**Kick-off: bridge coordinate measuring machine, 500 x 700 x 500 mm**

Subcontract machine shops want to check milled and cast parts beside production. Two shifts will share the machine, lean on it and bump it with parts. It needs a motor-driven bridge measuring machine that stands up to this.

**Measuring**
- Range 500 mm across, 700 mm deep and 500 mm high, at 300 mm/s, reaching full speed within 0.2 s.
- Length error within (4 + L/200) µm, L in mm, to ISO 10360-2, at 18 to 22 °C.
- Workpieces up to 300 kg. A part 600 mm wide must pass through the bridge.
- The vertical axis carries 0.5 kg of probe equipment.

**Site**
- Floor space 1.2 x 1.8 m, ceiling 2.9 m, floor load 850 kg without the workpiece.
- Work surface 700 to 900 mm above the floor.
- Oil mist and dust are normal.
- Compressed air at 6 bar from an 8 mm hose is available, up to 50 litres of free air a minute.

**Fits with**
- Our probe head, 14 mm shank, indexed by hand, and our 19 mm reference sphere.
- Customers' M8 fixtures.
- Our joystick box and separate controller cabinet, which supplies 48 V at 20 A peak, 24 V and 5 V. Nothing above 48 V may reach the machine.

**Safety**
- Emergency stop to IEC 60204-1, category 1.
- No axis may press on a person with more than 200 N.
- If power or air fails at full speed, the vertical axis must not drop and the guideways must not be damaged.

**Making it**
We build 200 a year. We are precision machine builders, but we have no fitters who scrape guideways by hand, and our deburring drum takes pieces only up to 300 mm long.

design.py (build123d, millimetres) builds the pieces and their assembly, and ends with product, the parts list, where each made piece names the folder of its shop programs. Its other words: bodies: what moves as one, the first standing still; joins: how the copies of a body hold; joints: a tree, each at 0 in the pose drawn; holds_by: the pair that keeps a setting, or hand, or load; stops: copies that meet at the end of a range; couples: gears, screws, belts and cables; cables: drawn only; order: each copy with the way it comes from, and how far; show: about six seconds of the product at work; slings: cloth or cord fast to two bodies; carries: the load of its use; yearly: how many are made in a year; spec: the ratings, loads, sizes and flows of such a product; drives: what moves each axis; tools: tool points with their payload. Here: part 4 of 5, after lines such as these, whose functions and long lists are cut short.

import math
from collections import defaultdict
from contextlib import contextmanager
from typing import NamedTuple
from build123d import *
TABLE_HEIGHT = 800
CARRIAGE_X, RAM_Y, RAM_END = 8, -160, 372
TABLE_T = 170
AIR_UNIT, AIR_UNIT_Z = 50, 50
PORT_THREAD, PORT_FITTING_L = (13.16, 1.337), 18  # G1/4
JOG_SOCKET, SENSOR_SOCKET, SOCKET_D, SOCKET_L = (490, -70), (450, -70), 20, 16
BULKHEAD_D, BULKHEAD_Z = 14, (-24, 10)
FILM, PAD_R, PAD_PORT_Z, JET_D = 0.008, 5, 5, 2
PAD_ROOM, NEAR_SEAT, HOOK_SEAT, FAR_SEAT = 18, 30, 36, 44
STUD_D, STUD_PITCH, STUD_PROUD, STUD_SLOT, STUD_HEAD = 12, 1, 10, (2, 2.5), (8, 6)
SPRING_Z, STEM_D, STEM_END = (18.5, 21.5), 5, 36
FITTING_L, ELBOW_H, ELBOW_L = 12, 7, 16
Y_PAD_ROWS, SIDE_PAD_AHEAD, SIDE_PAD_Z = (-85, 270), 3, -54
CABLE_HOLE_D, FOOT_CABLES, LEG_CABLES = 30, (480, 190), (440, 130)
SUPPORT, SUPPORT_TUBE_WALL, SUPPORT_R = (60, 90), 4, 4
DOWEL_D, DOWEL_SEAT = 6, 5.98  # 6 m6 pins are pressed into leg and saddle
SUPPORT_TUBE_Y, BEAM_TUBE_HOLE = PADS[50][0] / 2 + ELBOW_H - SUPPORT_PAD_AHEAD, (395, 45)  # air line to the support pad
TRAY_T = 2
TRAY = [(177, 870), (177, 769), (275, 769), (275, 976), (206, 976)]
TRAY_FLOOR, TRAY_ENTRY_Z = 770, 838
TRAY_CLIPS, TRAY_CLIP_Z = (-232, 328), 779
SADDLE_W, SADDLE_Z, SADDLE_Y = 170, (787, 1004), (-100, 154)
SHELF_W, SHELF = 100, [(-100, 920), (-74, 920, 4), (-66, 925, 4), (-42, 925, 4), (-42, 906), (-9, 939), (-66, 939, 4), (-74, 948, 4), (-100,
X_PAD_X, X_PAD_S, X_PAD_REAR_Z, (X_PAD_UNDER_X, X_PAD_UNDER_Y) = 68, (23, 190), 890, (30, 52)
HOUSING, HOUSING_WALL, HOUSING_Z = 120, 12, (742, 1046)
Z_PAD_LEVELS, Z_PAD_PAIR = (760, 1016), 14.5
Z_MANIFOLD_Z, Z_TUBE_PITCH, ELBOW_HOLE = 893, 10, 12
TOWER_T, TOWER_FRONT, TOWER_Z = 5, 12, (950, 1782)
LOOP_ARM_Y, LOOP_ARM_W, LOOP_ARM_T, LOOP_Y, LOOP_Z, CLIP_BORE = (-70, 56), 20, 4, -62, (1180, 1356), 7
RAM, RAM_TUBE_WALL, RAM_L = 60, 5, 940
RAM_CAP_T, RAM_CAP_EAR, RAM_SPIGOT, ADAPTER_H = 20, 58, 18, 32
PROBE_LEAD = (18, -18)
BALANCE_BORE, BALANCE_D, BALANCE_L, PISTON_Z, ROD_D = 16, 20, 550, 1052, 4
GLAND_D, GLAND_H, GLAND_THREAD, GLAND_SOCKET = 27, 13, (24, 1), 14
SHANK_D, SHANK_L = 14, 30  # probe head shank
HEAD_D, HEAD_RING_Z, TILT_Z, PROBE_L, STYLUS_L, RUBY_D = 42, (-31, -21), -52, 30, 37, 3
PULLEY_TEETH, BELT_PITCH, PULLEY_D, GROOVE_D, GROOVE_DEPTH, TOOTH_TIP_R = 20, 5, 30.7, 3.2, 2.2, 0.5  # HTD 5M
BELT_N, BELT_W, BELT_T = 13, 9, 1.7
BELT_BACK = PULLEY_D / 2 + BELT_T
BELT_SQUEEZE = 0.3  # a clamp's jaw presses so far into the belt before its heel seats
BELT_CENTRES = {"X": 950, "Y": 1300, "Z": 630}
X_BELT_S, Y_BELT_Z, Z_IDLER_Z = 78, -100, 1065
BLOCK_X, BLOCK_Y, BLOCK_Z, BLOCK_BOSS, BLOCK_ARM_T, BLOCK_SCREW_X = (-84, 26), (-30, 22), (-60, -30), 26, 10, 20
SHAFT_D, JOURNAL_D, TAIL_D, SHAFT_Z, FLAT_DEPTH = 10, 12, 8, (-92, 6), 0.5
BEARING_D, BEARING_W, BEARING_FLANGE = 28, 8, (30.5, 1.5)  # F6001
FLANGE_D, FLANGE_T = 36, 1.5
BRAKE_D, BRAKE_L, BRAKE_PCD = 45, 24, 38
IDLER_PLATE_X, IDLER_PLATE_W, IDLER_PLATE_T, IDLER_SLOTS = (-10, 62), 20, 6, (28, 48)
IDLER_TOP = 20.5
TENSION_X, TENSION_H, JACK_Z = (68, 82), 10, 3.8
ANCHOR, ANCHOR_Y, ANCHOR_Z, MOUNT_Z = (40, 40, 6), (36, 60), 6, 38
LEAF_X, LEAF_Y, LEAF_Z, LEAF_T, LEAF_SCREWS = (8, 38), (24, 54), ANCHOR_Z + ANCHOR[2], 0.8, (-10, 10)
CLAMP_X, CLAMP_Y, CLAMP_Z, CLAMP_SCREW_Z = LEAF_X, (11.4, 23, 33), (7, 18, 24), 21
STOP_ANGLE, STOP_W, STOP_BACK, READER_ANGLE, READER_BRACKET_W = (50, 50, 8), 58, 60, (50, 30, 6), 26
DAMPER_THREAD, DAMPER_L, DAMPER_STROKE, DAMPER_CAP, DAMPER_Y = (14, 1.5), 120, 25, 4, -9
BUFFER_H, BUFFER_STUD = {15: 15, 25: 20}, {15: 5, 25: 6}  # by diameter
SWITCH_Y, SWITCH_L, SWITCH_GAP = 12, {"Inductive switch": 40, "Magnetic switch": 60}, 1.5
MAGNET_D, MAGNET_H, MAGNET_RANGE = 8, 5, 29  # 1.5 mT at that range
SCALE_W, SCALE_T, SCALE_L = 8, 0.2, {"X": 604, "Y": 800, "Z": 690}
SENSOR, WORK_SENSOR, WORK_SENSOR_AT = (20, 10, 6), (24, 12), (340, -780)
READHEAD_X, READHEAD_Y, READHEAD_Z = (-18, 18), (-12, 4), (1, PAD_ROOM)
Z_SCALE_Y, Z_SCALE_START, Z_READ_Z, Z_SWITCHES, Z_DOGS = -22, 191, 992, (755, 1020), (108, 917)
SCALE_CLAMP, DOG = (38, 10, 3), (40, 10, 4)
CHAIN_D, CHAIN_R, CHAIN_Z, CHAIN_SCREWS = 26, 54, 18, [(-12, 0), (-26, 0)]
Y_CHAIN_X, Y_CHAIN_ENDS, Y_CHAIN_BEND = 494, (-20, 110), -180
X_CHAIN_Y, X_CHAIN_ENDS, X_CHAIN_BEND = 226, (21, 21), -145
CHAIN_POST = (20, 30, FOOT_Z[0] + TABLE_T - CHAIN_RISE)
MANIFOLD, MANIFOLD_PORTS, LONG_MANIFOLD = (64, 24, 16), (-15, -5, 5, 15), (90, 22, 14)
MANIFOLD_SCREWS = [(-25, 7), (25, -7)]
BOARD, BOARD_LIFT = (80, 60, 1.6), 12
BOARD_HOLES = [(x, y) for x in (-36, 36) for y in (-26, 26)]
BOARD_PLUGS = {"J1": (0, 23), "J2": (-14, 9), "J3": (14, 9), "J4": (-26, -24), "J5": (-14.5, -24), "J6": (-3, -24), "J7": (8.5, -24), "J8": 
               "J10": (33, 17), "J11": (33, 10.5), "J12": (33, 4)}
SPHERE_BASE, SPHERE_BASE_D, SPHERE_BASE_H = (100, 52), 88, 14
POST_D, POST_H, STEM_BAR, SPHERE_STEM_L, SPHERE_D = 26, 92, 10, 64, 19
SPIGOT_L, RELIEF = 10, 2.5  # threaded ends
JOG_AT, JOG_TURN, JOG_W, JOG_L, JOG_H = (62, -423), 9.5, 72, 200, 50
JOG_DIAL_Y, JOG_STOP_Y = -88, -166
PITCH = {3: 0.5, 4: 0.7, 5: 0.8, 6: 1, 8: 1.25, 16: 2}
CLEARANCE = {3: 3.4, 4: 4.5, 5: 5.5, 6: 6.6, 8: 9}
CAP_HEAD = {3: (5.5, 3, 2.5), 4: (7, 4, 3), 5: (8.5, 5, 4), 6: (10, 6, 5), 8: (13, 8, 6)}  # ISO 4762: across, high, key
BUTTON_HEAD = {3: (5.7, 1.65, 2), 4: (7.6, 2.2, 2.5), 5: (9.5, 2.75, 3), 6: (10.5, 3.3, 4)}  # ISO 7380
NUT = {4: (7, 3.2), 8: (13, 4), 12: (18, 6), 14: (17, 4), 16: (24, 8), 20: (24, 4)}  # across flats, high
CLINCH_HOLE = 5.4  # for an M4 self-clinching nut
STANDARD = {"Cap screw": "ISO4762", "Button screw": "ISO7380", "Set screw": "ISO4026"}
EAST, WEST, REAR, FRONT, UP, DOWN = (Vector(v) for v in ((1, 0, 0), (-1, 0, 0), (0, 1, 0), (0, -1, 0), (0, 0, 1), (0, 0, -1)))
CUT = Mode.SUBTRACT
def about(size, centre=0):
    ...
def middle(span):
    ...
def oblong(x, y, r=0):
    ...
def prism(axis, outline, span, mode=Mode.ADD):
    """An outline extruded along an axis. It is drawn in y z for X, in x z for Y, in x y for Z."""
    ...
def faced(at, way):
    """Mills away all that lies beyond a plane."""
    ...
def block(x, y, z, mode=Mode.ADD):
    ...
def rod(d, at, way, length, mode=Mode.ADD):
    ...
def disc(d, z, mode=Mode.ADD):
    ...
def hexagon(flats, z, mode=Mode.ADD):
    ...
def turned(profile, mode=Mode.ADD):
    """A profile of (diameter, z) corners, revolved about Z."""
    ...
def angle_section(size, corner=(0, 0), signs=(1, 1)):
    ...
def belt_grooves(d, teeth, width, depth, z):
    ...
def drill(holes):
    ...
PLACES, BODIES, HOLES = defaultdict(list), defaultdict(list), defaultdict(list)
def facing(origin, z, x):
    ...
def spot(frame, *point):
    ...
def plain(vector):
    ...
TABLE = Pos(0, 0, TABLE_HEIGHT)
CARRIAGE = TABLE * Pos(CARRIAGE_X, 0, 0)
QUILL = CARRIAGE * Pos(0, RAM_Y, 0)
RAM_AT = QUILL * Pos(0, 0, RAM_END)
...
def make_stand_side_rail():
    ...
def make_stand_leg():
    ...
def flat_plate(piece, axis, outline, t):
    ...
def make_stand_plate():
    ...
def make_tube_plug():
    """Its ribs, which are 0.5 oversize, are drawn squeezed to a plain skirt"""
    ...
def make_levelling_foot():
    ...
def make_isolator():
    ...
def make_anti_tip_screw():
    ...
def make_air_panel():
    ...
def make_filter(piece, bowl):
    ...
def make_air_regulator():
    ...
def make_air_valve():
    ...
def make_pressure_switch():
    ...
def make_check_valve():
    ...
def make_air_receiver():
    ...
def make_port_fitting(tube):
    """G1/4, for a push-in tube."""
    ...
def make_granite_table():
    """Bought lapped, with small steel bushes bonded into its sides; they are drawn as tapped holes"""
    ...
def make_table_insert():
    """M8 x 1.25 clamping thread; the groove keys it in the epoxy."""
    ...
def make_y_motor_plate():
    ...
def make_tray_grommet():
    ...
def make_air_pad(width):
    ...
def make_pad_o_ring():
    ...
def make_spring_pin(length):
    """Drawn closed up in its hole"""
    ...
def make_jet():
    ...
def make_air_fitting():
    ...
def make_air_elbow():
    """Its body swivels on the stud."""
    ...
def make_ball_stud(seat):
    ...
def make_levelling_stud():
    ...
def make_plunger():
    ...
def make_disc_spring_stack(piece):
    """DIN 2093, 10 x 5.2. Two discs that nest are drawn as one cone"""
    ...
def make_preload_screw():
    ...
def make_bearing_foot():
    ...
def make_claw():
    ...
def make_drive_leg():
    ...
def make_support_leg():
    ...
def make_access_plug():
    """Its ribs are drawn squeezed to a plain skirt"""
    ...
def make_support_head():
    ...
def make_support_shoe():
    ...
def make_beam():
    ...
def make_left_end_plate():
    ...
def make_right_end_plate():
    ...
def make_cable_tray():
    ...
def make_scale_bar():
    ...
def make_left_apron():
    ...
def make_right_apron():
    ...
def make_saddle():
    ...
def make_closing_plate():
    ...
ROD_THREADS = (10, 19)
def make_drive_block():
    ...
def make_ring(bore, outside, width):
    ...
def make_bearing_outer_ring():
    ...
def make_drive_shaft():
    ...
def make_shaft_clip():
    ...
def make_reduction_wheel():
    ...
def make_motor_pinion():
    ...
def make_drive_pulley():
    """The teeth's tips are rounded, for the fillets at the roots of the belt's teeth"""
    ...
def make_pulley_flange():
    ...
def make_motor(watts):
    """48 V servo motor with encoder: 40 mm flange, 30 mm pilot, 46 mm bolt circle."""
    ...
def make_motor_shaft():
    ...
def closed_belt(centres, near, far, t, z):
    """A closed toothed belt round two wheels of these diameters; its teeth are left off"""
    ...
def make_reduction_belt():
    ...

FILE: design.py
def make_axis_belt(axis):
    return closed_belt(BELT_CENTRES[axis], PULLEY_D, PULLEY_D, BELT_T, about(BELT_W, BELT_N))


def make_brake():
    with BuildPart() as brake:
        turned([(20, 0), (BRAKE_D, 0), (BRAKE_D, 15), (BRAKE_D - 2, 15), (BRAKE_D - 2, 21), (BRAKE_D, 21), (BRAKE_D, BRAKE_L), (18.2, BRAKE_L), (18.2, 21), (27, 21), (27, 18), (18.2, 18), (18.2, 3), (20, 3)])
        drill(HOLES["Brake"])
    return brake.part


def make_brake_hub():
    with BuildPart() as hub:
        turned([(TAIL_D, 14), (18, 14), (18, 18.05), (26.5, 18.05), (26.5, 20.95), (18, 20.95), (18, BRAKE_L + 7.5), (TAIL_D, BRAKE_L + 7.5)])
        drill(HOLES["Brake hub"])
    return hub.part


def make_idler_plate():
    with BuildPart() as plate:
        prism("Z", oblong(IDLER_PLATE_X, about(IDLER_PLATE_W), 3), (0, IDLER_PLATE_T))
        with BuildSketch():
            with Locations(*((x, 0) for x in IDLER_SLOTS)):
                SlotCenterToCenter(6, CLEARANCE[5])
        extrude(amount=IDLER_PLATE_T, mode=CUT)
        drill(HOLES["Idler plate"])
    return plate.part


def make_idler_hub():
    with BuildPart() as hub:
        turned([(5.1, IDLER_PLATE_T), (10, IDLER_PLATE_T), (10, 9), (14, 9), (14, 17), (10, 17), (10, IDLER_TOP), (5.1, IDLER_TOP)])
    return hub.part


def make_idler_wheel():
    low, high = about(BELT_W + 1, BELT_N)
    with BuildPart() as wheel:
        turned([(10.1, low - 1), (FLANGE_D, low - 1), (FLANGE_D, low), (PULLEY_D, low), (PULLEY_D, high), (FLANGE_D, high), (FLANGE_D, high + 1), (10.1, high + 1), (10.1, 17.05), (14.1, 17.05), (14.1, 8.95), (10.1, 8.95)])
        belt_grooves(PULLEY_D, PULLEY_TEETH, GROOVE_D, GROOVE_DEPTH, (low, high))
    return wheel.part


def make_tension_block():
    return flat_plate("Tension block", "Z", oblong(TENSION_X, about(IDLER_PLATE_W)), TENSION_H)


ANCHOR_SECTION = angle_section(ANCHOR, (0, ANCHOR_Z))
STOP_SECTION = angle_section(STOP_ANGLE)
READER_SECTION = angle_section(READER_ANGLE, signs=(-1, 1))


def angle_bracket(piece, section, width):
    with BuildPart() as bracket:
        prism("Y", section, width)
        drill(HOLES[piece])
    return bracket.part


def make_belt_anchor():
    return angle_bracket("Belt anchor", ANCHOR_SECTION, ANCHOR_Y)


def make_flexure_leaf():
    return flat_plate("Flexure leaf", "Z", oblong(LEAF_X, LEAF_Y, 2), LEAF_T)

CLAMP_SECTION = [(BELT_BACK, CLAMP_Z[0]), (CLAMP_Y[2], CLAMP_Z[0]), (CLAMP_Y[2], LEAF_Z), (CLAMP_Y[1], LEAF_Z), (CLAMP_Y[1], CLAMP_Z[2]), (BELT_BACK, CLAMP_Z[2])]
JAW_FACE = PULLEY_D / 2 + BELT_SQUEEZE
JAW_SECTION = [(CLAMP_Y[0], CLAMP_Z[0]), (JAW_FACE, CLAMP_Z[0]), (JAW_FACE, CLAMP_Z[1]), (BELT_BACK, CLAMP_Z[1]), (BELT_BACK, CLAMP_Z[2]), (CLAMP_Y[0], CLAMP_Z[2])]


def make_belt_clamp():
    with BuildPart() as clamp:
        prism("X", CLAMP_SECTION, CLAMP_X)
        drill(HOLES["Belt clamp"])
    return clamp.part


JAW_GROOVES = [middle(CLAMP_X) + k * BELT_PITCH for k in range(-2, 3)]


def make_clamp_jaw():
    """Five of the belt's teeth lie in its grooves."""
    floor, (low, heel, _) = PULLEY_D / 2 - GROOVE_DEPTH, CLAMP_Z
    with BuildPart() as jaw:
        prism("X", JAW_SECTION, CLAMP_X)
        for x in JAW_GROOVES:
            prism("Y", oblong(about(GROOVE_D, x), (low - 2, heel), 1.55), (floor, JAW_FACE), CUT)
        drill(HOLES["Clamp jaw"])
    return jaw.part


# Stops, scales, chains, manifolds and boards


def make_stop_bracket():
    return angle_bracket("Stop bracket", STOP_SECTION, about(STOP_W))


def make_readhead_bracket():
    return angle_bracket("Readhead bracket", READER_SECTION, about(READER_BRACKET_W))


def make_buffer(d):
    with BuildPart() as rubber:
        turned([(0, -8), (BUFFER_STUD[d], -8), (BUFFER_STUD[d], 0), (d, 0), (d, BUFFER_H[d], 2), (0, BUFFER_H[d])])
    return rubber.part


def make_damper():
    """Cap, rod, threaded body and setting knob are drawn as one, with the rod out"""
    d, nose = DAMPER_THREAD[0], DAMPER_CAP + DAMPER_STROKE
    with BuildPart() as damper:
        turned([(0, 0), (11, 0, 1), (11, DAMPER_CAP), (4, DAMPER_CAP), (4, nose), (d - 2, nose), (d, nose + 1), (d, DAMPER_L - 8), (11, DAMPER_L - 8), (11, DAMPER_L), (0, DAMPER_L)])
    return damper.part


def make_limit_switch(piece):
    length = SWITCH_L[piece]
    with BuildPart() as switch:
        turned([(0, 0), (7, 0), (8, 0.5), (8, length - 6), (6, length - 6), (5, length), (0, length)])
    return switch.part


def make_workpiece_sensor():
    with BuildPart() as sensor:
        turned([(0, 0), (WORK_SENSOR[0], 0), (*WORK_SENSOR, 2), (0, WORK_SENSOR[1])])
    return sensor.part


def make_switch_magnet():
    with BuildPart() as button:
        disc(MAGNET_D, (-MAGNET_H, 0))
    return button.part


def make_strip(length, width, t):
    with BuildPart() as strip:
        block(about(length), about(width), (0, t))
    return strip.part


def make_switch_dog():
    with BuildPart() as dog:
        prism("Z", oblong(about(DOG[0]), about(DOG[1]), 2), (0, DOG[2]))
    return dog.part


def make_readhead():
    with BuildPart() as head:
        prism("Y", oblong(READHEAD_X, READHEAD_Z, 1), READHEAD_Y)
        block(about(10), about(5), (READHEAD_Z[0], READHEAD_Z[0] + 0.5), CUT)  # window
        drill(HOLES["Readhead"])
    return head.part


def make_chain_end():
    with BuildPart() as end:
        prism("X", oblong(about(CHAIN_D + 8), (0, CHAIN_D + 8), 4), (0, 25))
        prism("Z", oblong((-35, 5), about(20), 3), (0, 4))
        rod(CHAIN_D, (0, 0, CHAIN_Z), EAST, 25, CUT)
        for x, y in CHAIN_SCREWS:
            rod(CLEARANCE[4], (x, y, 0), UP, 4, CUT)
    return end.part


def make_chain_post():
    return flat_plate("Chain post", "Z", oblong(about(CHAIN_POST[0]), about(CHAIN_POST[1])), CHAIN_POST[2])


def make_manifold():
    """6 mm push-in ports at its ends, eight of 4 mm in its sides."""
    length, width, height = MANIFOLD
    with BuildPart() as manifold:
        prism("Z", oblong(about(length), about(width), 2), (0, height))
        rod(5, (-length / 2, 0, height / 2), EAST, length, CUT)
        for way in (WEST, EAST):
            rod(6, way * length / 2 + UP * height / 2, -way, 10, CUT)
        for x in MANIFOLD_PORTS:
            rod(4, (x, -width / 2, height / 2), REAR, width, CUT)
        for x, y in MANIFOLD_SCREWS:
            rod(7.5, (x, y, height), DOWN, 4, CUT)
        drill(HOLES["Manifold"])
    return manifold.part


def make_long_manifold():
    """6 mm push-in ports at its ends, six of 4 mm in each side."""
    length, width, height = LONG_MANIFOLD
    with BuildPart() as manifold:
        prism("Z", oblong(about(length), about(width), 2), (0, height))
        rod(6, (-length / 2, 0, height / 2), EAST, length, CUT)
        for k in range(6):
            rod(4, ((k - 2.5) * Z_TUBE_PITCH, -width / 2, height / 2), REAR, width, CUT)
        drill(HOLES["Long manifold"])
    return manifold.part


def make_blanking_plug():
    with BuildPart() as plug:
        turned([(0, -8), (4, -8), (4, 0), (7, 0), (7, 6, 1), (0, 6)])
    return plug.part


def make_balance_regulator():
    with BuildPart() as regulator:
        prism("Z", oblong(about(30), about(50), 3), (0, 28))
        rod(22, (-15, 0, 14), WEST, 16)
        rod(18, (-31, 0, 14), WEST, 16)
        rod(6, (0, -25, 18), REAR, 25, CUT)
        rod(4, (0, 0, 18), REAR, 25, CUT)
        drill(HOLES["Balance regulator"])
    return regulator.part


def make_junction_board():
    with BuildPart() as board:
        prism("Z", oblong(about(BOARD[0]), about(BOARD[1])), (0, BOARD[2]))
        with Locations(*BOARD_HOLES):
            Hole(1.6)
    return board.part


def make_standoff(piece, d, length):
    with BuildPart() as post:
        hexagon(d + 3, (0, length))
        disc(d, (-5, 0))
        drill(HOLES[piece])
    return post.part


# Probe head, reference sphere and joystick box


def make_head_mount():
    with BuildPart() as mount:
        turned([(0, SHANK_L), (SHANK_D - 1, SHANK_L), (SHANK_D - 0.03, SHANK_L - 0.5), (SHANK_D - 0.03, 0), (HEAD_D, 0), (HEAD_D, HEAD_RING_Z[1], 1), (16, HEAD_RING_Z[1]), (16, -33), (20, -33), (20, -35), (0, -35)])
    return mount.part


def make_head_ring():
    low, high = HEAD_RING_Z
    with BuildPart() as ring:
        turned([(16.06, low), (HEAD_D + 4, low, 4), (HEAD_D + 4, high, 4), (16.06, high)])
    return ring.part


def make_head_swivel():
    top = HEAD_RING_Z[0]
    with BuildPart() as fork:
        turned([(16.06, top), (HEAD_D - 2, top), (HEAD_D + 4, top - 9, 4), (HEAD_D + 4, TILT_Z - 14), (0, TILT_Z - 14), (0, -35.1), (20.2, -35.1), (20.2, -32.95), (16.06, -32.95)])
        prism("X", [(-25, top), (-25, top - 8), (-14, TILT_Z + 4, 6), (-14, TILT_Z - 14, 13), (14, TILT_Z - 14, 13), (14, TILT_Z + 4, 6), (25, top - 8), (25, top)], about(HEAD_D - 2), Mode.INTERSECT)
        block(about(26), about(50), (TILT_Z - 14, TILT_Z + 14), CUT)
        rod(8.06, (-HEAD_D / 2, 0, TILT_Z), EAST, HEAD_D, CUT)
    return fork.part


def make_head_knob():
    with BuildPart() as knob:
        turned([(0, HEAD_D / 2 - 1), (24, HEAD_D / 2 - 1), (24, HEAD_D / 2 + 7, 3), (0, HEAD_D / 2 + 7)])
    return knob.part


def make_probe():
    with BuildPart() as probe:
        rod(26, (-13, 0, 0), EAST, 26)
        rod(8, (-19, 0, 0), EAST, 38)
        turned([(0, 0), (18, 0), (18, 8 - PROBE_L), (6, -PROBE_L), (0, -PROBE_L)])
        drill(HOLES["Probe"])
    return probe.part


def make_stylus():
    with BuildPart() as stylus:
        turned([(0, -4), (3, -4), (3, 0), (4, 0), (4, 5), (2, 8), (2, STYLUS_L), (0, STYLUS_L)])
        with Locations((0, 0, STYLUS_L)):
            Sphere(RUBY_D / 2, mode=CUT)
    return stylus.part


def make_stylus_ball():
    with BuildPart() as ball:
        Sphere(RUBY_D / 2)
    return ball.part


def make_sphere_base():
    with BuildPart() as base:
        turned([(0, 0), (SPHERE_BASE_D - 1, 0), (SPHERE_BASE_D, 0.5), (SPHERE_BASE_D, SPHERE_BASE_H - 2), (SPHERE_BASE_D - 4, SPHERE_BASE_H), (0, SPHERE_BASE_H)])
        drill(HOLES["Sphere base"])
    return base.part


def threaded_spigot(d):
    """A threaded end under a shoulder at z = 0, with its chamfer and relief."""
    root = d - 1.4 * PITCH[d]
    return [(0, -SPIGOT_L), (root, -SPIGOT_L), (d, (d - root) / 2 - SPIGOT_L), (d, -RELIEF), (root, -RELIEF), (root, 0)]


def make_sphere_post():
    with BuildPart() as post:
        turned([*threaded_spigot(8), (POST_D, 0), (POST_D, POST_H - 8), (14, POST_H), (0, POST_H)])
        drill(HOLES["Sphere post"])
    return post.part


def make_sphere_stem():
    with BuildPart() as stem:
        turned([*threaded_spigot(6), (STEM_BAR, 0), (STEM_BAR, SPHERE_STEM_L - 22), (6, SPHERE_STEM_L - 0.5), (3.95, SPHERE_STEM_L - 0.5), (3.95, SPHERE_STEM_L + 6), (3.2, SPHERE_STEM_L + 6.4), (0, SPHERE_STEM_L + 6.4)])
    return stem.part


def make_reference_sphere():
    with BuildPart() as ball:
        Sphere(SPHERE_D / 2)
        faced((0, 0, 0.5 - SPHERE_D / 2), DOWN)
        disc(4, (-SPHERE_D / 2, -2), CUT)
    return ball.part


def make_thumb_screw():
    with BuildPart() as knob:
        turned([(0, -28), (8, -28), (8, 0), (16, 0), (16, 4), (11, 8), (11, 24), (16, 26), (16, 38, 2), (0, 38)])
    return knob.part


def make_joystick_box():
    half = JOG_W / 2
    with BuildPart() as box:
        prism("Z", [(-half, -JOG_L, 20), (half, -JOG_L, 20), (half, half, half - 1), (-half, half, half - 1)], (0, JOG_H))
        fillet(box.edges().group_by(Axis.Z)[-1], 5)
        fillet(box.edges().group_by(Axis.Z)[0], 10)
        rod(12, (0, -JOG_L, JOG_H / 2), FRONT, 16)
    return box.part


def make_joystick():
    boot = [(d, JOG_H + 8 * k + dz) for k in range(4) for d, dz in ((54 - 9 * k, 2), (54 - 9 * k, 4), (38 - 8 * k, 8))]
    with BuildPart() as stick:
        turned([(0, JOG_H), (54, JOG_H), *boot, (28, JOG_H + 42, 6), (30, JOG_H + 68, 9), (0, JOG_H + 68)])
    return stick.part


def make_speed_dial():
    with BuildPart() as dial:
        rod(22, (0, JOG_DIAL_Y, JOG_H), UP, 14)
        fillet(dial.edges().group_by(Axis.Z)[-1], 2)
    return dial.part


def make_stop_button():
    with BuildPart() as button:
        rod(20, (0, JOG_STOP_Y, JOG_H), UP, 14)
        rod(30, (0, JOG_STOP_Y, JOG_H + 14), UP, 13)
        fillet(button.edges().group_by(Axis.Z)[-1], 4)
    return button.part


def make_keypad():
    with BuildPart() as keys:
        prism("Z", oblong(about(58), (-146, -32), 4), (JOG_H, JOG_H + 0.4))
        with BuildSketch(Plane.XY.offset(JOG_H)):
            with Locations(*((x, JOG_DIAL_Y + 16 * row) for x in (-20, 0, 20) for row in range(-3, 4) if x or abs(row) > 1)):
                RectangleRounded(12, 10, 2)
        extrude(amount=1.5)
        rod(24, (0, JOG_DIAL_Y, JOG_H), UP, 2, CUT)
    return keys.part


# Standard parts


def make_cap_screw(d, length):
    across, high, key = CAP_HEAD[d]
    with BuildPart() as bolt:
        turned([(0, -length), (0.8 * d, -length), (d, 0.1 * d - length), (d, 0), (across, 0), (across, 0.9 * high), (across - 0.2 * high, high), (0, high)])
        hexagon(key, (0.45 * high, high), CUT)
    return bolt.part


def make_button_screw(d, length):
    across, high, key = BUTTON_HEAD[d]
    with BuildPart() as bolt:
        turned([(0, -length), (0.8 * d, -length), (d, 0.1 * d - length), (d, 0), (across, 0), (across, 0.15 * high), (0.6 * across, high, 0.3 * d), (0, high)])
        hexagon(key, (0.3 * high, high), CUT)
    return bolt.part


def make_set_screw(d, length):
    with BuildPart() as bolt:
        turned([(0, -length), (0.76 * d, -length), (d, 0.12 * d - length), (d, 0), (0, 0)])
        hexagon(d / 2, (-d / 2, 0), CUT)
    return bolt.part


def make_nut(d):
    flats, high = NUT[d]
    with BuildPart() as nut:
        hexagon(flats, (0, high))
        disc(d, (0, high), CUT)
    return nut.part


def make_clinch_nut():
    with BuildPart() as nut:
        turned([(4, -2), (7.9, -2), (7.9, 0), (CLINCH_HOLE + 0.06, 0), (CLINCH_HOLE + 0.06, 1.4), (4, 1.4)])
    return nut.part


def make_dowel():
    with BuildPart() as pin:
        disc(DOWEL_D, (0, 20))
        chamfer(pin.edges().filter_by(GeomType.CIRCLE), 0.6)
    return pin.part


# Each lead ends in a keyed plug, and leads that run together are laced into one loom; plugs and lacing are left off


def run(body, frame, *corners, r=18):
    """Points along straight runs with bends of radius r. A corner is a place in the frame; a port at either end is left or met along its z."""
    points = []
    for k, corner in enumerate(corners):
        points += [corner.position, spot(corner, 0, 0, r)][::-1 if k else 1] if isinstance(corner, Location) else [spot(frame, *corner)]
    points[1:-1] = [b for a, b, c in zip(points, points[1:], points[2:]) if (c - b).length > 0.01 and ((b - a).length < 0.01 or (b - a).get_angle(c - b) > 0.1)]
    ways = [(b - a).normalized() for a, b in zip(points, points[1:])]
    room = [(b - a).length * (0.95 if k in (0, len(ways) - 1) else 0.48) for k, (a, b) in enumerate(zip(points, points[1:]))]
    through = [(points[0], ways[0])]
    for k, (u, v) in enumerate(zip(ways, ways[1:])):
        back = min(max(r * math.tan(math.radians(u.get_angle(v)) / 2), 2), room[k], room[k + 1])
        through += [(points[k + 1] - u * back, u), (points[k + 1] + v * back, v)]
    return [[body, plain(at), plain(way)] for at, way in through + [(points[-1], ways[-1])]]


def lane(number, *corners):
    """One of nine ways side by side along the same corners."""
    i, j = divmod(number, 3)
    return [tuple(Vector(corner) + Vector(i - 1, j - 1, (i + j + 2) % 3 - 1) * 6.5) for corner in corners]


def plug(board, name, x=0):
    return board * Pos(BOARD_PLUGS[name][0] + x, BOARD_PLUGS[name][1], BOARD[2])


def cable(d, *runs, finish="black rubber"):
    CABLES.append({"d": d, "finish": finish, "through": [point for part in runs for point in part]})


def air_line(d, *runs):
    cable(d, *runs, finish="#2f6fd0 plastic")


y_low, y_high = CHAIN_Z - TABLE_T, CHAIN_Z - TABLE_T + 2 * CHAIN_R
x_low, x_high = TRAY_FLOOR + CHAIN_Z, TRAY_FLOOR + CHAIN_Z + 2 * CHAIN_R
IN_TROUGH = [(Y_CHAIN_X, 675, -110), (Y_CHAIN_X, 600, y_low), (Y_CHAIN_X, Y_CHAIN_BEND, y_low)]
FROM_Y_CHAIN = [(Y_CHAIN_X, Y_CHAIN_BEND, y_high), (Y_CHAIN_X, 140, y_high), (*FOOT_CABLES, y_high)]
UP_THE_LEG = [(*FOOT_CABLES, 140), (*LEG_CABLES, 680), (*LEG_CABLES, TRAY_ENTRY_Z)]
IN_TRAY = [(LEG_CABLES[0], X_CHAIN_Y, TRAY_ENTRY_Z), (340, X_CHAIN_Y, x_low), (X_CHAIN_BEND, X_CHAIN_Y, x_low)]
OVER_SADDLE = [(X_CHAIN_BEND - CARRIAGE_X, X_CHAIN_Y, x_high), (84, X_CHAIN_Y, x_high), (84, 172, 930), (84, 172, 1024), (84, -78, 1024)]
CABLES = []


def to_bridge(number, start, *end):
    return run("base", TABLE, *start, *lane(number, *IN_TROUGH)) + run("bridge", TABLE, *lane(number, *FROM_Y_CHAIN, *UP_THE_LEG), *end)


def to_carriage(number, start, *end):
    return to_bridge(number, start, *lane(number, *IN_TRAY)) + run("carriage", CARRIAGE, *lane(number, *OVER_SADDLE), *end)


def inside(face, k=0):
    """One of up to three leads at the back of a socket."""
    return face * Rot(180, 0, 120 * k) * Pos(3.5, 0, SOCKET_L)


# The two energy chains, closed polyamide tubes of 54 mm bend radius; their links are left off
cable(CHAIN_D, run("base", TABLE, (Y_CHAIN_X, Y_CHAIN_ENDS[0] - 10, y_low), IN_TROUGH[-1]), run("bridge", TABLE, FROM_Y_CHAIN[0], (Y_CHAIN_X, Y_CHAIN_ENDS[1] - 10, y_high)), finish="black plastic")
cable(CHAIN_D, run("bridge", TABLE, (X_CHAIN_ENDS[0] - 10, X_CHAIN_Y, x_low), IN_TRAY[-1]), run("carriage", CARRIAGE, OVER_SADDLE[0], (X_CHAIN_ENDS[1] - 10 - CARRIAGE_X, X_CHAIN_Y, x_high)), finish="black plastic")

# Motor power and motor encoders
for k, (d, x) in enumerate(((5, -4), (4, 4))):
    cable(d, run("base", TABLE, inside(sockets[k]), y_motor * Pos(x, 0, 0)))
    cable(d, to_bridge(k, [inside(sockets[k], 1), (400, 690, -80)], (510, 140, 825), (565, 140 + x, 830 + x), x_motor * Pos(x, 0, 0)))
    cable(d, to_carriage(2 + k, [inside(sockets[k], 2), (400, 690, -90)], (84 + x, -82, 1640), (84 + x, -179, 1700), z_motor * Pos(x, 0, 0)))

# Signals at the base
cable(6, run("base", TABLE, inside(sockets[3]), plug(base_board, "J1")))
cable(4, run("base", TABLE, plug(base_board, "J2"), (400, 660, -110), *lane(5, *IN_TROUGH)),
      run("bridge", TABLE, *lane(5, *FROM_Y_CHAIN[:2]), (490, 170, y_high), (455, 170, -70), (440, 150, Y_BELT_Z), y_reader * facing((READHEAD_X[1], middle(READHEAD_Y), 10), EAST, UP)))
cable(5, run("base", TABLE, plug(base_board, "J3"), (340, 640, -112), (440, 670, -130), (440, 600, -165), (440, -780, -165), inside(jog_socket)))
cable(6, run("base", TABLE, JOG * facing((0, -JOG_L - 16, JOG_H / 2), FRONT, EAST), (115, -720, 3), (250, -885, 3), (330, -900, -150), (480, -910, -130), jog_socket * Pos(0, 0, -4), r=35))
cable(3, run("base", TABLE, plug(base_board, "J4"), (329, 650, -76), (380, 660, -76), (430, 670, -130), (430, 600, -166), (430, -640, -166), (470, -700, -150), y_stops[0][1]))
cable(3, run("base", TABLE, plug(base_board, "J5"), (340, 670, -110), (435, 670, -35), y_stops[1][1]))
clip_y, clip_z = TRAY[0][0] + TRAY_T / 2 + CLIP_BORE / 2 + 1.2, TRAY_CLIP_Z + 10
cable(3, to_bridge(6, [plug(base_board, "J6"), (400, 665, -110)], (446, 198, TRAY_ENTRY_Z), (390, clip_y, clip_z), (-444, clip_y, clip_z), (-444, clip_y, 900), x_stops[0][1]))
cable(3, to_bridge(7, [plug(base_board, "J7"), (400, 670, -110)], x_stops[1][1]))
cable(3, run("base", TABLE, plug(base_board, "J10"), (350, 615, -167), (350, -60, -167), y_sensor))
cable(3, run("base", TABLE, plug(base_board, "J11"), (400, 655, -140), *lane(5, *IN_TROUGH)),
      run("bridge", TABLE, *lane(5, *FROM_Y_CHAIN, *UP_THE_LEG[:2]), *((BEAM_TUBE_HOLE[0], BEAM_TUBE_HOLE[1] - 3.4, z) for z in (740, 836)), x_sensor))
cable(3, run("base", TABLE, plug(base_board, "J12"), (420, 650, -140), (420, 600, -166), (420, -780, -166), inside(sensor_socket)))
cable(3, run("base", TABLE, work_sensor, (340, -880, 6), (360, -890, -500), (450, -890, -500), sensor_socket * Pos(0, 0, -4), r=30))
for k, (name, unit) in enumerate((("J8", "Pressure switch"), ("J9", "Air valve"))):
    lead = sockets[5] * Pos(4 * k - 2, 0, -4)
    cable(3, run("base", TABLE, plug(base_board, name), inside(sockets[5], k)))
    cable(4, run("base", TABLE, lead, (lead.position.X, 765, -150), (lead.position.X, 765, -210), (0, 330, -260), air_units[unit] * facing((0, 70, AIR_UNIT / 2), REAR, EAST)))

# Signals on the carriage
cable(6, to_carriage(4, [inside(sockets[2], 1), (400, 690, -110)], (84, -100, 940), (90, -150, 890), plug(carriage_board, "J1")))
cable(4, run("carriage", CARRIAGE, x_reader * facing((READHEAD_X[1], middle(READHEAD_Y), 10), EAST, UP), (45, -5, 795), (45, -5, 762), (90, -120, 762), plug(carriage_board, "J3"), r=12))
cable(4, run("carriage", QUILL, z_reader * facing((READHEAD_X[1], middle(READHEAD_Y), 10), EAST, UP), (40, -26, Z_READ_Z - 40), (85, -26, Z_READ_Z - 40), plug(carriage_board, "J2"), r=12))
for lead, name in zip(z_leads, ("J4", "J5")):
    cable(3, run("carriage", QUILL, lead, plug(carriage_board, name), r=16))
cable(4, run("carriage", QUILL, plug(carriage_board, "J9"), (90, 8, 860), (90, 70, 980), (74, 72, 1600), (74, 0, 1640), (25, -12, 1665), z_drive * facing((0, BRAKE_D / 2, BLOCK_Z[0] - 8), REAR, EAST)))
loop_x, lead_y, tube_y = HOUSING / 2 + TOWER_T + LOOP_ARM_T + CLIP_BORE / 2 + 1.2, LOOP_Y + 2, LOOP_Y - 1.5
cap_z = RAM_END + RAM_L + RAM_CAP_T
for d, name, x, end in ((3, "J8", -0.5, [(*PROBE_LEAD, 520), RAM_AT * Pos(0, 0, SHANK_L)]), (2, "J10", 2, [z_sensor])):
    over_cap, y = PROBE_LEAD[0] + x, lead_y - x / 2
    cable(d, run("carriage", QUILL, plug(carriage_board, name), (86 + x, -10, 890), (76 + x, -14, 1090), (76 + x, -14, LOOP_Z[1] + 40), (loop_x + x, y, LOOP_Z[1] + 40), (loop_x + x, y, LOOP_Z[0] + 30), r=12),
          run("ram", QUILL, (over_cap, y, LOOP_Z[0] + 30), (over_cap, y, cap_z + 10), (over_cap, PROBE_LEAD[1], cap_z + 10), (over_cap, PROBE_LEAD[1], 900), *end, r=10))


# Air: panel, Y manifold, X manifold, Z manifold, balance regulator, balance cylinder
def manifold_port(frame, way, x=0):
    return frame * facing(Vector(way.X * MANIFOLD[0] / 2 + x, way.Y * MANIFOLD[1] / 2, MANIFOLD[2] / 2), way, UP)


from_valve, to_receiver, from_receiver = (port * Pos(0, 0, PORT_FITTING_L) for port in air_ports[1:])
air_line(6, run("base", TABLE, from_valve, (to_receiver.position.X + 25, from_valve.position.Y, from_valve.position.Z - TABLE_HEIGHT), to_receiver, r=25))
air_line(6, run("base", TABLE, from_receiver, (from_receiver.position.X - 18, 360, -500), (sockets[4].position.X, 775, -220), (sockets[4].position.X, 775, -150), sockets[4] * Pos(0, 0, BULKHEAD_Z[1])))
air_line(6, run("base", TABLE, sockets[4] * Pos(0, 0, BULKHEAD_Z[0]) * Rot(180, 0, 0), (400, 670, -128), *lane(8, *IN_TROUGH)),
         run("bridge", TABLE, *lane(8, *FROM_Y_CHAIN[:2]), (495, 185, y_high), (468, 185, -8), (468, 110, -8), (500, 95, 10), manifold_port(y_manifold, EAST)))
air_line(6, run("bridge", TABLE, manifold_port(y_manifold, WEST), (395, 150, 8), (450, 196, 5), *lane(8, (*FOOT_CABLES, 0), *UP_THE_LEG, *IN_TRAY)),
         run("carriage", CARRIAGE, *lane(8, *OVER_SADDLE[:4]), (88, 104, 1014), manifold_port(x_manifold, EAST)))
z_inlet, z_outlet = (z_manifold * facing(way * LONG_MANIFOLD[0] / 2 + UP * LONG_MANIFOLD[2] / 2, way, UP) for way in (EAST, WEST))
air_line(6, run("carriage", QUILL, manifold_port(x_manifold, WEST), (-55, 220, 1030), (78, 160, 1030), (78, 40, 1030), (72, -70, 956), z_inlet))
air_line(6, run("carriage", QUILL, z_outlet, (72, -70, 830), (72, -70, 1050), (83, 38, 1080), regulator * facing((0, -25, 18), FRONT, EAST)))
air_line(4, run("carriage", QUILL, regulator * facing((0, 25, 18), REAR, EAST), (83, 38, LOOP_Z[1] + 50), (loop_x, tube_y, LOOP_Z[1] + 50), (loop_x, tube_y, LOOP_Z[0] + 35)),
         run("ram", QUILL, (0, tube_y, LOOP_Z[0] + 35), (0, tube_y, cap_z + 5), balance_port * Pos(0, 0, FITTING_L), r=12))

# Air to the 27 pads
for row, side, top, flank, under in zip(Y_PAD_ROWS, (1, -1), top_ports, side_ports, under_ports):
    outlets, y = [manifold_port(y_manifold, REAR * side, x) for x in MANIFOLD_PORTS], row + side * 62
    past_pad = [(441, flank.position.Y - 12, -26), (441, y, -26)] if side > 0 else [(450, y, -25)]
    air_line(4, run("bridge", TABLE, top, outlets[0], r=14))
    air_line(4, run("bridge", TABLE, flank, *past_pad, (464, y + side * 30, 4), outlets[2], r=12))
    air_line(4, run("bridge", TABLE, under, (386, y, -140), (471, y, -140), (471, y + side * 10, -10), outlets[3], r=14))
support_x = SUPPORT_AT.position.X
air_line(4, run("bridge", TABLE, manifold_port(y_manifold, FRONT, MANIFOLD_PORTS[1]), (468, 190, 3), (468, 190, 140), (430, 60, 640), (*BEAM_TUBE_HOLE, 740), (*BEAM_TUBE_HOLE, 850),
                (support_x, SUPPORT[1] / 2, 850), (support_x, SUPPORT[1] / 2, 720), (support_x, SUPPORT[1] / 2 + SUPPORT_TUBE_Y, 90), support_port, r=12))
for port, x, outlet in zip(front_ports, (-5, 5, -5, 5), (-15, 15, -5, 5)):
    s, round_shelf = X_PAD_S[x == outlet], math.copysign(SHELF_W / 2 + 4, x)
    detour = [] if x == outlet else [(round_shelf, 60, 55), (round_shelf, 150, 55), (outlet, 185, 60)]
    air_line(4, run("carriage", CARRIAGE * SLOPE, port, (x, s, PAD_PORT_Z), (x, s, 58), *detour, (outlet, 222, 55), manifold_port(x_manifold, FRONT, outlet), r=12))
for port, x, outlet in zip(rear_ports + bottom_ports, (-5, 5, -X_PAD_UNDER_X, X_PAD_UNDER_X), (-5, 5, -15, 15)):
    _, y, z = spot(CARRIAGE.inverse() * port, 0, 0, 0)
    air_line(4, run("carriage", CARRIAGE, port, *[(x, y, z)] * (x == outlet), (x, 168, z), (outlet, 168, z + 80), (outlet, 168, SADDLE_Z[1] + MANIFOLD[2] / 2), manifold_port(x_manifold, REAR, outlet), r=12))
for port, way, rise in z_ports:
    x, _, z = spot(QUILL.inverse() * port, 0, 0, 0)
    side, number = math.copysign(1, x), round(way.Y) + 1
    along = rise * (number - 2.5) * Z_TUBE_PITCH
    level, past = Z_MANIFOLD_Z + along, Z_MANIFOLD_Z - rise * 82
    corners = ([(Z_PAD_PAIR, -66, z), (25, -66, z + rise * 30), (25, -67, level)], [(66, 0, z), (63.5, -63.5, z), (63.5, -63.5, level)],
               [(Z_PAD_PAIR, 73, z), (72, 73, z), (72, 30, past), (65, -40, past), (65, -40, level), (66, -67, level)])[number]
    air_line(4, run("carriage", QUILL, port, *((side * u, v, w) for u, v, w in corners), z_manifold * facing((along, -side * LONG_MANIFOLD[1] / 2, LONG_MANIFOLD[2] / 2), FRONT * side, UP), r=12))


# The parts list


def thread(d, start, end, pitch=0, male=True):
    return {"male": male, "d": d, "pitch": pitch or PITCH[d], "from": [0, 0, start], "to": [0, 0, end]}


def tapped(piece):
    return [{"male": False, "d": h.d, "pitch": h.pitch, "from": h.at, "to": plain(Vector(h.at) + Vector(h.way) * h.depth)} for h in HOLES[piece] if h.pitch]


def made(material, finish, *pieces, threads=()):
    return {piece: {"folder": piece.lower().replace(" ", "_"), "material": material, "finish": finish, "threads": [*threads, *tapped(piece)]} for piece in pieces}


def bought(piece, name, material, finish, grams, *threads):
    return {piece: {"bought": name, "material": material, "finish": finish, "grams": grams, "threads": [*threads, *tapped(piece)]}}


ALUMINIUM, PROFILE, SHEET, CASTING = "aluminium 6061-T6", "aluminium 6063-T6", "aluminium 5052-H32", "aluminium A356"
STEEL, ALLOY_STEEL, STAINLESS = "mild steel S235", "alloy steel 42CrMo4", "stainless steel 303"
WHITE, GREY, DARK_GREY, HARD_ANODISED = "#ecebe3 paint", "#7b7b79 paint", "#3d3f42 paint", "#37343f anodised aluminium"
HEAD, JOG_BOX = "manual indexing probe head with touch-trigger probe, 15 degree steps, 14 mm shank", "joystick box 5 V with speed dial and emergency stop"
SERVO, BRAKE, IDLER = "brushless servo motor 48 V {} W 3000 rpm with serial encoder, 40 mm flange", "power-off permanent-magnet brake 24 V 8 W, 2.2 N m", "toothed idler HTD 5M, 20 teeth, on ball bearings"
PIECES = {
    **made(STEEL, DARK_GREY, "Stand top rail", "Stand cross rail", "Stand side rail", "Stand leg", "Stand plate", "Air panel"),
    **made(STEEL, "zinc steel", "Idler plate", "Socket plate"),
    **made(STEEL, "blackened steel", "Switch dog"),
    **made("steel DC01", WHITE, "Trough"),
    **made("spring steel", "blackened steel", "Flexure leaf"),
    **made(CASTING, "aluminium", "Bearing foot", "Claw", "Saddle"),
    **made(CASTING, WHITE, "Drive leg"),
    **made(PROFILE, HARD_ANODISED, "Beam", "Ram"),
    **made(PROFILE, "#66686e anodised aluminium", "Belt guard", "Scale bar"),
    **made(PROFILE, GREY, "Inner way rail"),
    **made(PROFILE, WHITE, "Outer way rail", "Support leg"),
    **made(PROFILE, "aluminium", "Ram housing", "Tower", "Rod bracket", "Belt anchor", "Stop bracket", "Readhead bracket"),
    **made(SHEET, WHITE, "Leg panel", "Ram cover", "Ram cover back", "Front plate"),
    **made(SHEET, GREY, "Cable tray", "Chain arm"),
    **made(SHEET, "aluminium", "Loop arm"),
    **made(ALUMINIUM, "aluminium", "Y motor plate", "Left end plate", "Right end plate", "Closing plate", "Support head", "Support shoe", "Ram cap", "Head adapter", "Drive block",
           "Drive pulley", "Pulley flange", "Tension block", "Belt clamp", "Clamp jaw", "Chain post", "Trough cleat"),
    **made(ALUMINIUM, "#8a7f5c anodised aluminium", "Air pad 60", "Air pad 50", "Air pad 40", "Air pad 28"),
    **made("ABS", WHITE, "Toe cover", "Heel cover", "Saddle cover", "Carriage cover"),
    **made("ABS", GREY, "Left end cap", "Right end cap", "Rear cover", "Rear cover face"),
    **made("ABS", "light grey plastic", "Cover block", "Cap bush"),
    **made("PA12", WHITE, "Ram cover lid"),
    **made("PA12", GREY, "Left apron", "Right apron"),
    **made(ALLOY_STEEL, "blackened steel", "Ball stud", threads=[thread(STUD_D, PAD_ROOM - 2, NEAR_SEAT + STUD_PROUD, STUD_PITCH)]),
    **made(ALLOY_STEEL, "blackened steel", "Long ball stud", "Levelling stud", threads=[thread(STUD_D, PAD_ROOM - 2, FAR_SEAT + STUD_PROUD, STUD_PITCH)]),
    **made(ALLOY_STEEL, "blackened steel", "Preload screw", threads=[thread(STUD_D, SPRING_Z[1], NEAR_SEAT + STUD_PROUD, STUD_PITCH)]),
    **made(ALLOY_STEEL, "blackened steel", "Plunger", "Drive shaft"),
    **made(STAINLESS, "stainless steel", "Table insert"),
    **made(STAINLESS, "stainless steel", "Sphere stem", threads=[thread(6, -SPIGOT_L, -RELIEF)]),
    **made("steel C45", "blackened steel", "Sphere base"),
    **made("steel C45", "blackened steel", "Sphere post", threads=[thread(8, -SPIGOT_L, -RELIEF)]),
    **made("stainless steel 304", "stainless steel", "Piston rod", threads=[thread(ROD_D, 0, ROD_THREADS[0]), thread(ROD_D, ROD_L - ROD_THREADS[1], ROD_L)]),
    **made("brass C360", "brass", "Balance gland", threads=[thread(GLAND_THREAD[0], -RAM_CAP_T, -RELIEF, GLAND_THREAD[1])]),
    **made("brass C260", "brass", "Balance tube"),
    **made("brass C360", "brass", "Gland lid"),
    **made("PTFE", "white plastic", "Rod seal"),
    **made("FR4", "green plastic", "Junction board"),
    **bought("Granite table", "lapped granite table 840 x 1420 x 170 with dovetail guideway, grade 00", "granite", "#55585a stone", 565000),
    **bought("Levelling foot", "levelling foot 80 mm, M16 x 60", "steel", "zinc steel", 520, thread(16, 30, 90)),
    **bought("Tube plug", "ribbed plug for 80 x 80 x 4 tube", "LDPE", "black plastic", 30),
    **bought("Access plug", "ribbed plug for a 60 x 30 opening", "LDPE", "#ecebe3 plastic", 4),
    **bought("Trough plug", "ribbed plug for a 38 mm hole", "LDPE", "#ecebe3 plastic", 3),
    **bought("Isolator", "rubber-metal isolator 96 x 40, M16, 8 kN at 4 mm", "rubber NR", "black rubber", 680, thread(16, -16, 0)),
    **bought("Water separator", "5 micron air filter with water separator, G1/4", "aluminium", "#2b8fc0 paint", 240),
    **bought("Fine filter", "0.01 micron coalescing air filter, G1/4", "aluminium", "#2b8fc0 paint", 280),
    **bought("Air regulator", "precision air regulator with gauge, G1/4, set to 0.40 MPa", "aluminium", "light grey paint", 350),
    **bought("Air valve", "3/2 solenoid valve 24 V 2 W, G1/4", "aluminium", "light grey paint", 300),
    **bought("Pressure switch", "pressure switch 24 V, opens under 0.35 MPa, G1/4", "aluminium", "light grey paint", 200),
    **bought("Check valve", "non-return valve, G1/4", "aluminium", "light grey paint", 180),
    **bought("Air receiver", "compressed air reservoir 0.75 l, 16 bar, G1/4, on feet", "stainless steel", "stainless steel", 740),
    **bought("Balance regulator", "miniature precision relieving regulator with check valve, set to 0.22 MPa", "aluminium", "light grey paint", 140),  # 41 N on 188 mm2, the ram's weight
    **bought("Manifold", "push-in manifold, 2 x 6 mm and 8 x 4 mm", "aluminium", "#2f6fd0 paint", 55),
    **bought("Long manifold", "push-in manifold, 2 x 6 mm and 12 x 4 mm", "aluminium", "#2f6fd0 paint", 70),
    **bought("Blanking plug", "push-in blanking plug 4 mm", "PA6", "red plastic", 1),
    **bought("Air fitting", "push-in fitting M5 for 4 mm tube", "brass", "nickel", 3, thread(5, -3, 0)),
    **bought("Air elbow", "push-in banjo elbow M5 for 4 mm tube", "brass", "nickel", 7, thread(5, -3, 0)),
    **bought("Inlet fitting", "push-in fitting G1/4 for 8 mm tube", "brass", "nickel", 20, thread(PORT_THREAD[0], -8, 0, PORT_THREAD[1])),
    **bought("Outlet fitting", "push-in fitting G1/4 for 6 mm tube", "brass", "nickel", 20, thread(PORT_THREAD[0], -8, 0, PORT_THREAD[1])),
    **bought("Air bulkhead", "push-in bulkhead union for 6 mm tube, M14 x 1", "brass", "nickel", 28, thread(BULKHEAD_D, BULKHEAD_Z[0] + 4, 0, 1)),
    **bought("Bulkhead nut", "thin nut M14 x 1", "brass", "nickel", 3, thread(BULKHEAD_D, 0, 4, 1, male=False)),
    **bought("Jet", "jewel orifice 0.2 mm in a 2 mm brass insert", "brass", "brass", 0.05),
    **bought("Disc spring stack", "six disc springs DIN 2093 B 10 in series, free length 4.2, set to 3", "spring steel", "blackened steel", 1.2),
    **bought("Ram spring stack", "six disc springs DIN 2093 B 10 in series, free length 4.2, set to 3.5", "spring steel", "blackened steel", 1.2),
    **bought("Claw spring stack", "sixteen disc springs DIN 2093 A 10, eight nested pairs in series, free length 10, set to 9", "spring steel", "blackened steel", 3.6),
    **{piece: words for length in (18, 24, 32) for piece, words in bought(f"Spring pin {length}", f"slotted roll pin 3 x {length}, ISO 8752", "steel", "blackened steel", round(length / 29, 1)).items()},
    **bought("Front way cover", "pleated way cover 96 x 12, 48 folds, 1,100 open", "fabric", "black fabric", 90),
    **bought("Rear way cover", "pleated way cover 96 x 12, 48 folds, 1,100 open, rear", "fabric", "black fabric", 90),
    **bought("Motor 100 W", SERVO.format(100), "aluminium", "black paint", 540),

    **bought("Motor shaft 100 W", SERVO.format(100), "steel", "steel", 12),
    **bought("Motor 50 W", SERVO.format(50), "aluminium", "black paint", 400),
    **bought("Motor shaft 50 W", SERVO.format(50), "steel", "steel", 12),
    **bought("Brake", BRAKE, "steel", "zinc steel", 200),
    **bought("Brake hub", BRAKE, "steel", "steel", 30),
    **bought("Motor pinion", "timing pulley 3GT, 20 teeth, two flanges, bore 6", "aluminium", "aluminium", 8),
    **bought("Reduction wheel", "timing pulley 3GT, 60 teeth, bore 10", "aluminium", "aluminium", 52),
    **bought("Reduction belt", "toothed belt 240-3GT-6", "rubber", "black rubber", 4),
    **{f"{axis} belt": {"bought": f"toothed belt HTD {2 * centres + PULLEY_TEETH * BELT_PITCH}-5M-9, steel cord", "material": "TPU", "finish": "black rubber", "grams": round(0.08 * centres)}
       for axis, centres in BELT_CENTRES.items()},
    **bought("Idler hub", IDLER, "steel", "steel", 10),
    **bought("Idler wheel", IDLER, "aluminium", "aluminium", 22),
    **{f"{axis} scale": {"bought": f"self-adhesive gold tape scale, 20 micron pitch, {length} long", "material": "steel", "finish": "gold", "grams": round(length / 80)} for axis, length in SCALE_L.items()},
    **bought("Scale clamp", "bonded end clamp for tape scale", "aluminium", "black paint", 3),
    **bought("Readhead", "optical linear encoder readhead 5 V, 0.1 micron, RS-422", "aluminium", "black paint", 20),
    **bought("Inductive switch", "inductive proximity sensor M8 x 1, 24 V, 3 mm, normally closed", "stainless steel", "nickel", 14, thread(8, 0.5, SWITCH_L["Inductive switch"] - 6, 1)),
    **bought("Magnetic switch", "magnetic proximity sensor M8 x 1, 24 V, 1.5 mT, normally closed", "stainless steel", "nickel", 20, thread(8, 0.5, SWITCH_L["Magnetic switch"] - 6, 1)),
    **bought("Switch magnet", "neodymium disc magnet 8 x 5, N35", "NdFeB", "nickel", 1.9),
    **bought("Damper", "adjustable hydraulic shock absorber M14 x 1.5, stroke 25", "steel", "blackened steel", 95, thread(DAMPER_THREAD[0], DAMPER_CAP + DAMPER_STROKE, DAMPER_L - 8, DAMPER_THREAD[1])),
    **bought("Damper nut", "thin nut M14 x 1.5", "steel", "zinc steel", 3, thread(DAMPER_THREAD[0], 0, 4, DAMPER_THREAD[1], male=False)),
    **bought("Temperature sensor", "surface temperature sensor 5 V, 1-Wire, 0.1 K", "aluminium", "black paint", 3),
    **bought("Workpiece sensor", "workpiece temperature sensor 5 V, 1-Wire, 0.1 K, with magnet foot", "aluminium", "black paint", 20),
    **bought("Buffer 15", "rubber buffer 15 x 15 with M5 stud", "rubber NR", "black rubber", 6, thread(BUFFER_STUD[15], -8, 0)),
    **bought("Buffer 25", "rubber buffer 25 x 20 with M6 stud", "rubber NR", "black rubber", 18, thread(BUFFER_STUD[25], -8, 0)),
    **bought("Chain end", "end bracket of a 26 mm closed energy chain", "PA6", "black plastic", 18),
    **{piece: words for use, poles in (("Power", "10 poles, 48 V 8 A"), ("Encoder", "19 poles"), ("Signal", "26 poles, key G"), ("Carriage", "26 poles, key B"), ("Valve", "4 poles"), ("Joystick", "8 poles"),
                                          ("Sensor", "3 poles"))
       for piece, words in bought(f"{use} socket", f"keyed push-pull panel socket 2K, M20 x 1, {poles}", "brass", "nickel", 30, thread(SOCKET_D, -SOCKET_L, 0, 1)).items()},
    **bought("Socket nut", "thin nut M20 x 1", "brass", "nickel", 6, thread(SOCKET_D, 0, 4, 1, male=False)),
    **bought("Cable clip", "P-clip for a 7 mm bundle", "PA6", "black plastic", 1),
    **bought("Tray grommet", "rubber grommet for a 32 mm hole", "rubber", "black rubber", 3),
    **bought("Board standoff", "hexagon spacer M3 x 12, male-female", "brass", "nickel", 3, thread(3, -5, 0)),
    **{piece: words for length in (20, 30, 40, 80, 140)
       for piece, words in bought(f"Spacer {length}", f"hexagon spacer M5 x {length}, male-female", "steel", "zinc steel", round(0.42 * length), thread(5, -5, 0)).items()},
    **bought("Ball piston", "precision ball piston 15.988 mm, tapped M4", "stainless steel", "chrome", 16),
    **bought("Spherical bearing", "spherical plain bearing GE 4", "steel", "steel", 3),
    **bought("Head mount", HEAD, "aluminium", "aluminium", 85),
    **bought("Head ring", HEAD, "aluminium", "black paint", 20),
    **bought("Head swivel", HEAD, "aluminium", "aluminium", 45),
    **bought("Head knob", HEAD, "aluminium", "black paint", 6),
    **bought("Probe", HEAD, "aluminium", "aluminium", 40),
    **bought("Stylus", "stylus M3 with 3 mm ruby ball", "steel", "stainless steel", 2, thread(3, -4, 0)),
    **bought("Stylus ball", "stylus M3 with 3 mm ruby ball", "ceramic", "#b0203a plastic", 0.1),
    **bought("Reference sphere", "certified steel reference sphere 19 mm", "steel", "chrome", 27),
    **bought("Thumb screw", "high knurled thumb screw M8 x 28", "steel", "blackened steel", 52, thread(8, -28, 0)),
    **bought("Joystick box", JOG_BOX, "ABS", "#5c5f61 plastic", 480),
    **bought("Joystick", JOG_BOX, "ABS", "black plastic", 90),
    **bought("Speed dial", JOG_BOX, "ABS", "black plastic", 8),
    **bought("Stop button", JOG_BOX, "ABS", "#e0452c plastic", 25),
    **bought("Keypad", JOG_BOX, "PC", "#8d9194 plastic", 8),
    **bought("Bearing outer ring", "flanged ball bearing F6001-2Z C3", "steel", "steel", 16),
    **bought("Bearing inner ring", "flanged ball bearing F6001-2Z C3", "steel", "steel", 7),
    **bought("Clinch nut", "self-clinching nut M4, knurled shank", "steel", "zinc steel", 0.7, thread(4, -2, 1.4, male=False)),
    "Shaft clip": {"bought": "DIN6799 9"},
    "Pad O-ring": {"bought": "ORING 8x1.5"},
    "Dowel": {"bought": "ISO2338 6x20"},
    "Anti-tip screw": {"bought": "ISO4017 M16x50"},
    "Nut M4": {"bought": "ISO4032 M4"},
    "Locknut M8": {"bought": "ISO4035 M8x1"},
    "Locknut M12": {"bought": "ISO4035 M12x1"},
    "Locknut M16": {"bought": "ISO4035 M16"},
    **{piece: {"bought": piece.replace(kind, standard)} for kind, standard in STANDARD.items() for piece in PLACES if piece.startswith(kind)},
}


def copies(piece, shape):
    return [at * shape for at in PLACES[piece]]


if __name__ == "__main__":
    assembly = Compound(children=[
        *copies("Stand top rail", make_stand_top_rail()),  # Stand top rail
        *copies("Stand cross rail", make_stand_cross_rail()),  # Stand cross rail
        *copies("Stand leg", make_stand_leg()),  # Stand leg
        *copies("Stand side rail", make_stand_side_rail()),  # Stand side rail
        *copies("Stand plate", make_stand_plate()),  # Stand plate
        *copies("Tube plug", make_tube_plug()),  # Tube plug
        *copies("Levelling foot", make_levelling_foot()),  # Levelling foot
        *copies("Isolator", make_isolator()),  # Isolator
        *copies("Anti-tip screw", make_anti_tip_screw()),  # Anti-tip screw
        *copies("Air panel", make_air_panel()),  # Air panel
        *copies("Water separator", make_filter("Water separator", 95)),  # Water separator
        *copies("Fine filter", make_filter("Fine filter", 125)),  # Fine filter
        *copies("Air regulator", make_air_regulator()),  # Air regulator
        *copies("Air valve", make_air_valve()),  # Air valve
        *copies("Pressure switch", make_pressure_switch()),  # Pressure switch
        *copies("Check valve", make_check_valve()),  # Check valve
        *copies("Air receiver", make_air_receiver()),  # Air receiver
        *copies("Inlet fitting", make_port_fitting(8)),  # Inlet fitting
        *copies("Outlet fitting", make_port_fitting(6)),  # Outlet fitting
        *copies("Granite table", make_granite_table()),  # Granite table
        *copies("Table insert", make_table_insert()),  # Table insert
        *copies("Y scale", make_strip(SCALE_L["Y"], SCALE_W, SCALE_T)),  # Y scale
        *copies("Temperature sensor", make_strip(*SENSOR)),  # Temperature sensor
        *copies("Scale clamp", make_strip(*SCALE_CLAMP)),  # Scale clamp
        *copies("Y motor plate", make_y_motor_plate()),  # Y motor plate
        *copies("Board standoff", make_standoff("Board standoff", 3, BOARD_LIFT)),  # Board standoff
        *copies("Junction board", make_junction_board()),  # Junction board
        *copies("Drive block", make_drive_block()),  # Drive block
        *copies("Bearing outer ring", make_bearing_outer_ring()),  # Bearing outer ring
        *copies("Bearing inner ring", make_ring(JOURNAL_D, 17, BEARING_W)),  # Bearing inner ring
        *copies("Drive shaft", make_drive_shaft()),  # Drive shaft
        *copies("Shaft clip", make_shaft_clip()),  # Shaft clip
        *copies("Reduction wheel", make_reduction_wheel()),  # Reduction wheel
        *copies("Drive pulley", make_drive_pulley()),  # Drive pulley
        *copies("Pulley flange", make_pulley_flange()),  # Pulley flange
        *copies("Motor 100 W", make_motor(100)),  # Motor 100 W
        *copies("Motor shaft 100 W", make_motor_shaft()),  # Motor shaft 100 W
        *copies("Motor pinion", make_motor_pinion()),  # Motor pinion
        *copies("Reduction belt", make_reduction_belt()),  # Reduction belt
        *copies("Idler plate", make_idler_plate()),  # Idler plate
        *copies("Idler hub", make_idler_hub()),  # Idler hub
        *copies("Idler wheel", make_idler_wheel()),  # Idler wheel
        *copies("Tension block", make_tension_block()),  # Tension block
        *copies("Y belt", make_axis_belt("Y")),  # Y belt
        *copies("Stop bracket", make_stop_bracket()),  # Stop bracket
        *copies("Damper", make_damper()),  # Damper
        *copies("Damper nut", make_nut(DAMPER_THREAD[0])),  # Damper nut
        *copies("Buffer 25", make_buffer(25)),  # Buffer 25
        *copies("Magnetic switch", make_limit_switch("Magnetic switch")),  # Magnetic switch
        *copies("Air pad 60", make_air_pad(60)),  # Air pad 60
        *copies("Jet", make_jet()),  # Jet
        *copies("Air fitting", make_air_fitting()),  # Air fitting
        *copies("Air elbow", make_air_elbow()),  # Air elbow
        *copies("Pad O-ring", make_pad_o_ring()),  # Pad O-ring
        *copies("Spring pin 18", make_spring_pin(18)),  # Spring pin 18
        *copies("Spring pin 24", make_spring_pin(24)),  # Spring pin 24
        *copies("Spring pin 32", make_spring_pin(32)),  # Spring pin 32
        *copies("Drive leg", make_drive_leg()),  # Drive leg
        *copies("Dowel", make_dowel()),  # Dowel
        *copies("Bearing foot", make_bearing_foot()),  # Bearing foot
        *copies("Manifold", make_manifold()),  # Manifold
        *copies("Blanking plug", make_blanking_plug()),  # Blanking plug
        *copies("Chain post", make_chain_post()),  # Chain post
        *copies("Chain end", make_chain_end()),  # Chain end
        *copies("Long ball stud", make_ball_stud(FAR_SEAT)),  # Long ball stud
        *copies("Air pad 50", make_air_pad(50)),  # Air pad 50
        *copies("Claw", make_claw()),  # Claw
        *copies("Plunger", make_plunger()),  # Plunger
        *copies("Claw spring stack", make_disc_spring_stack("Claw spring stack")),  # Claw spring stack
        *copies("Disc spring stack", make_disc_spring_stack("Disc spring stack")),  # Disc spring stack
        *copies("Preload screw", make_preload_screw()),  # Preload screw
        *copies("Switch magnet", make_switch_magnet()),  # Switch magnet
        *copies("Belt anchor", make_belt_anchor()),  # Belt anchor
        *copies("Flexure leaf", make_flexure_leaf()),  # Flexure leaf
        *copies("Belt clamp", make_belt_clamp()),  # Belt clamp
        *copies("Clamp jaw", make_clamp_jaw()),  # Clamp jaw
        *copies("Readhead bracket", make_readhead_bracket()),  # Readhead bracket
        *copies("Readhead", make_readhead()),  # Readhead
        *copies("Beam", make_beam()),  # Beam
        *copies("Support head", make_support_head()),  # Support head
        *copies("Support leg", make_support_leg()),  # Support leg
        *copies("Support shoe", make_support_shoe()),  # Support shoe
        *copies("Levelling stud", make_levelling_stud()),  # Levelling stud
        *copies("Access plug", make_access_plug()),  # Access plug
        *copies("Left end plate", make_left_end_plate()),  # Left end plate
        *copies("Right end plate", make_right_end_plate()),  # Right end plate
        *copies("Motor 50 W", make_motor(50)),  # Motor 50 W
        *copies("Motor shaft 50 W", make_motor_shaft()),  # Motor shaft 50 W
        *copies("X belt", make_axis_belt("X")),  # X belt
        *copies("Cable tray", make_cable_tray()),  # Cable tray
        *copies("Clinch nut", make_clinch_nut()),  # Clinch nut
        *copies("Tray grommet", make_tray_grommet()),  # Tray grommet
        *copies("Left apron", make_left_apron()),  # Left apron
        *copies("Right apron", make_right_apron()),  # Right apron
        *copies("Scale bar", make_scale_bar()),  # Scale bar
        *copies("X scale", make_strip(SCALE_L["X"], SCALE_W, SCALE_T)),  # X scale
        *copies("Air pad 40", make_air_pad(40)),  # Air pad 40
        *copies("Saddle", make_saddle()),  # Saddle
        *copies("Closing plate", make_closing_plate()),  # Closing plate
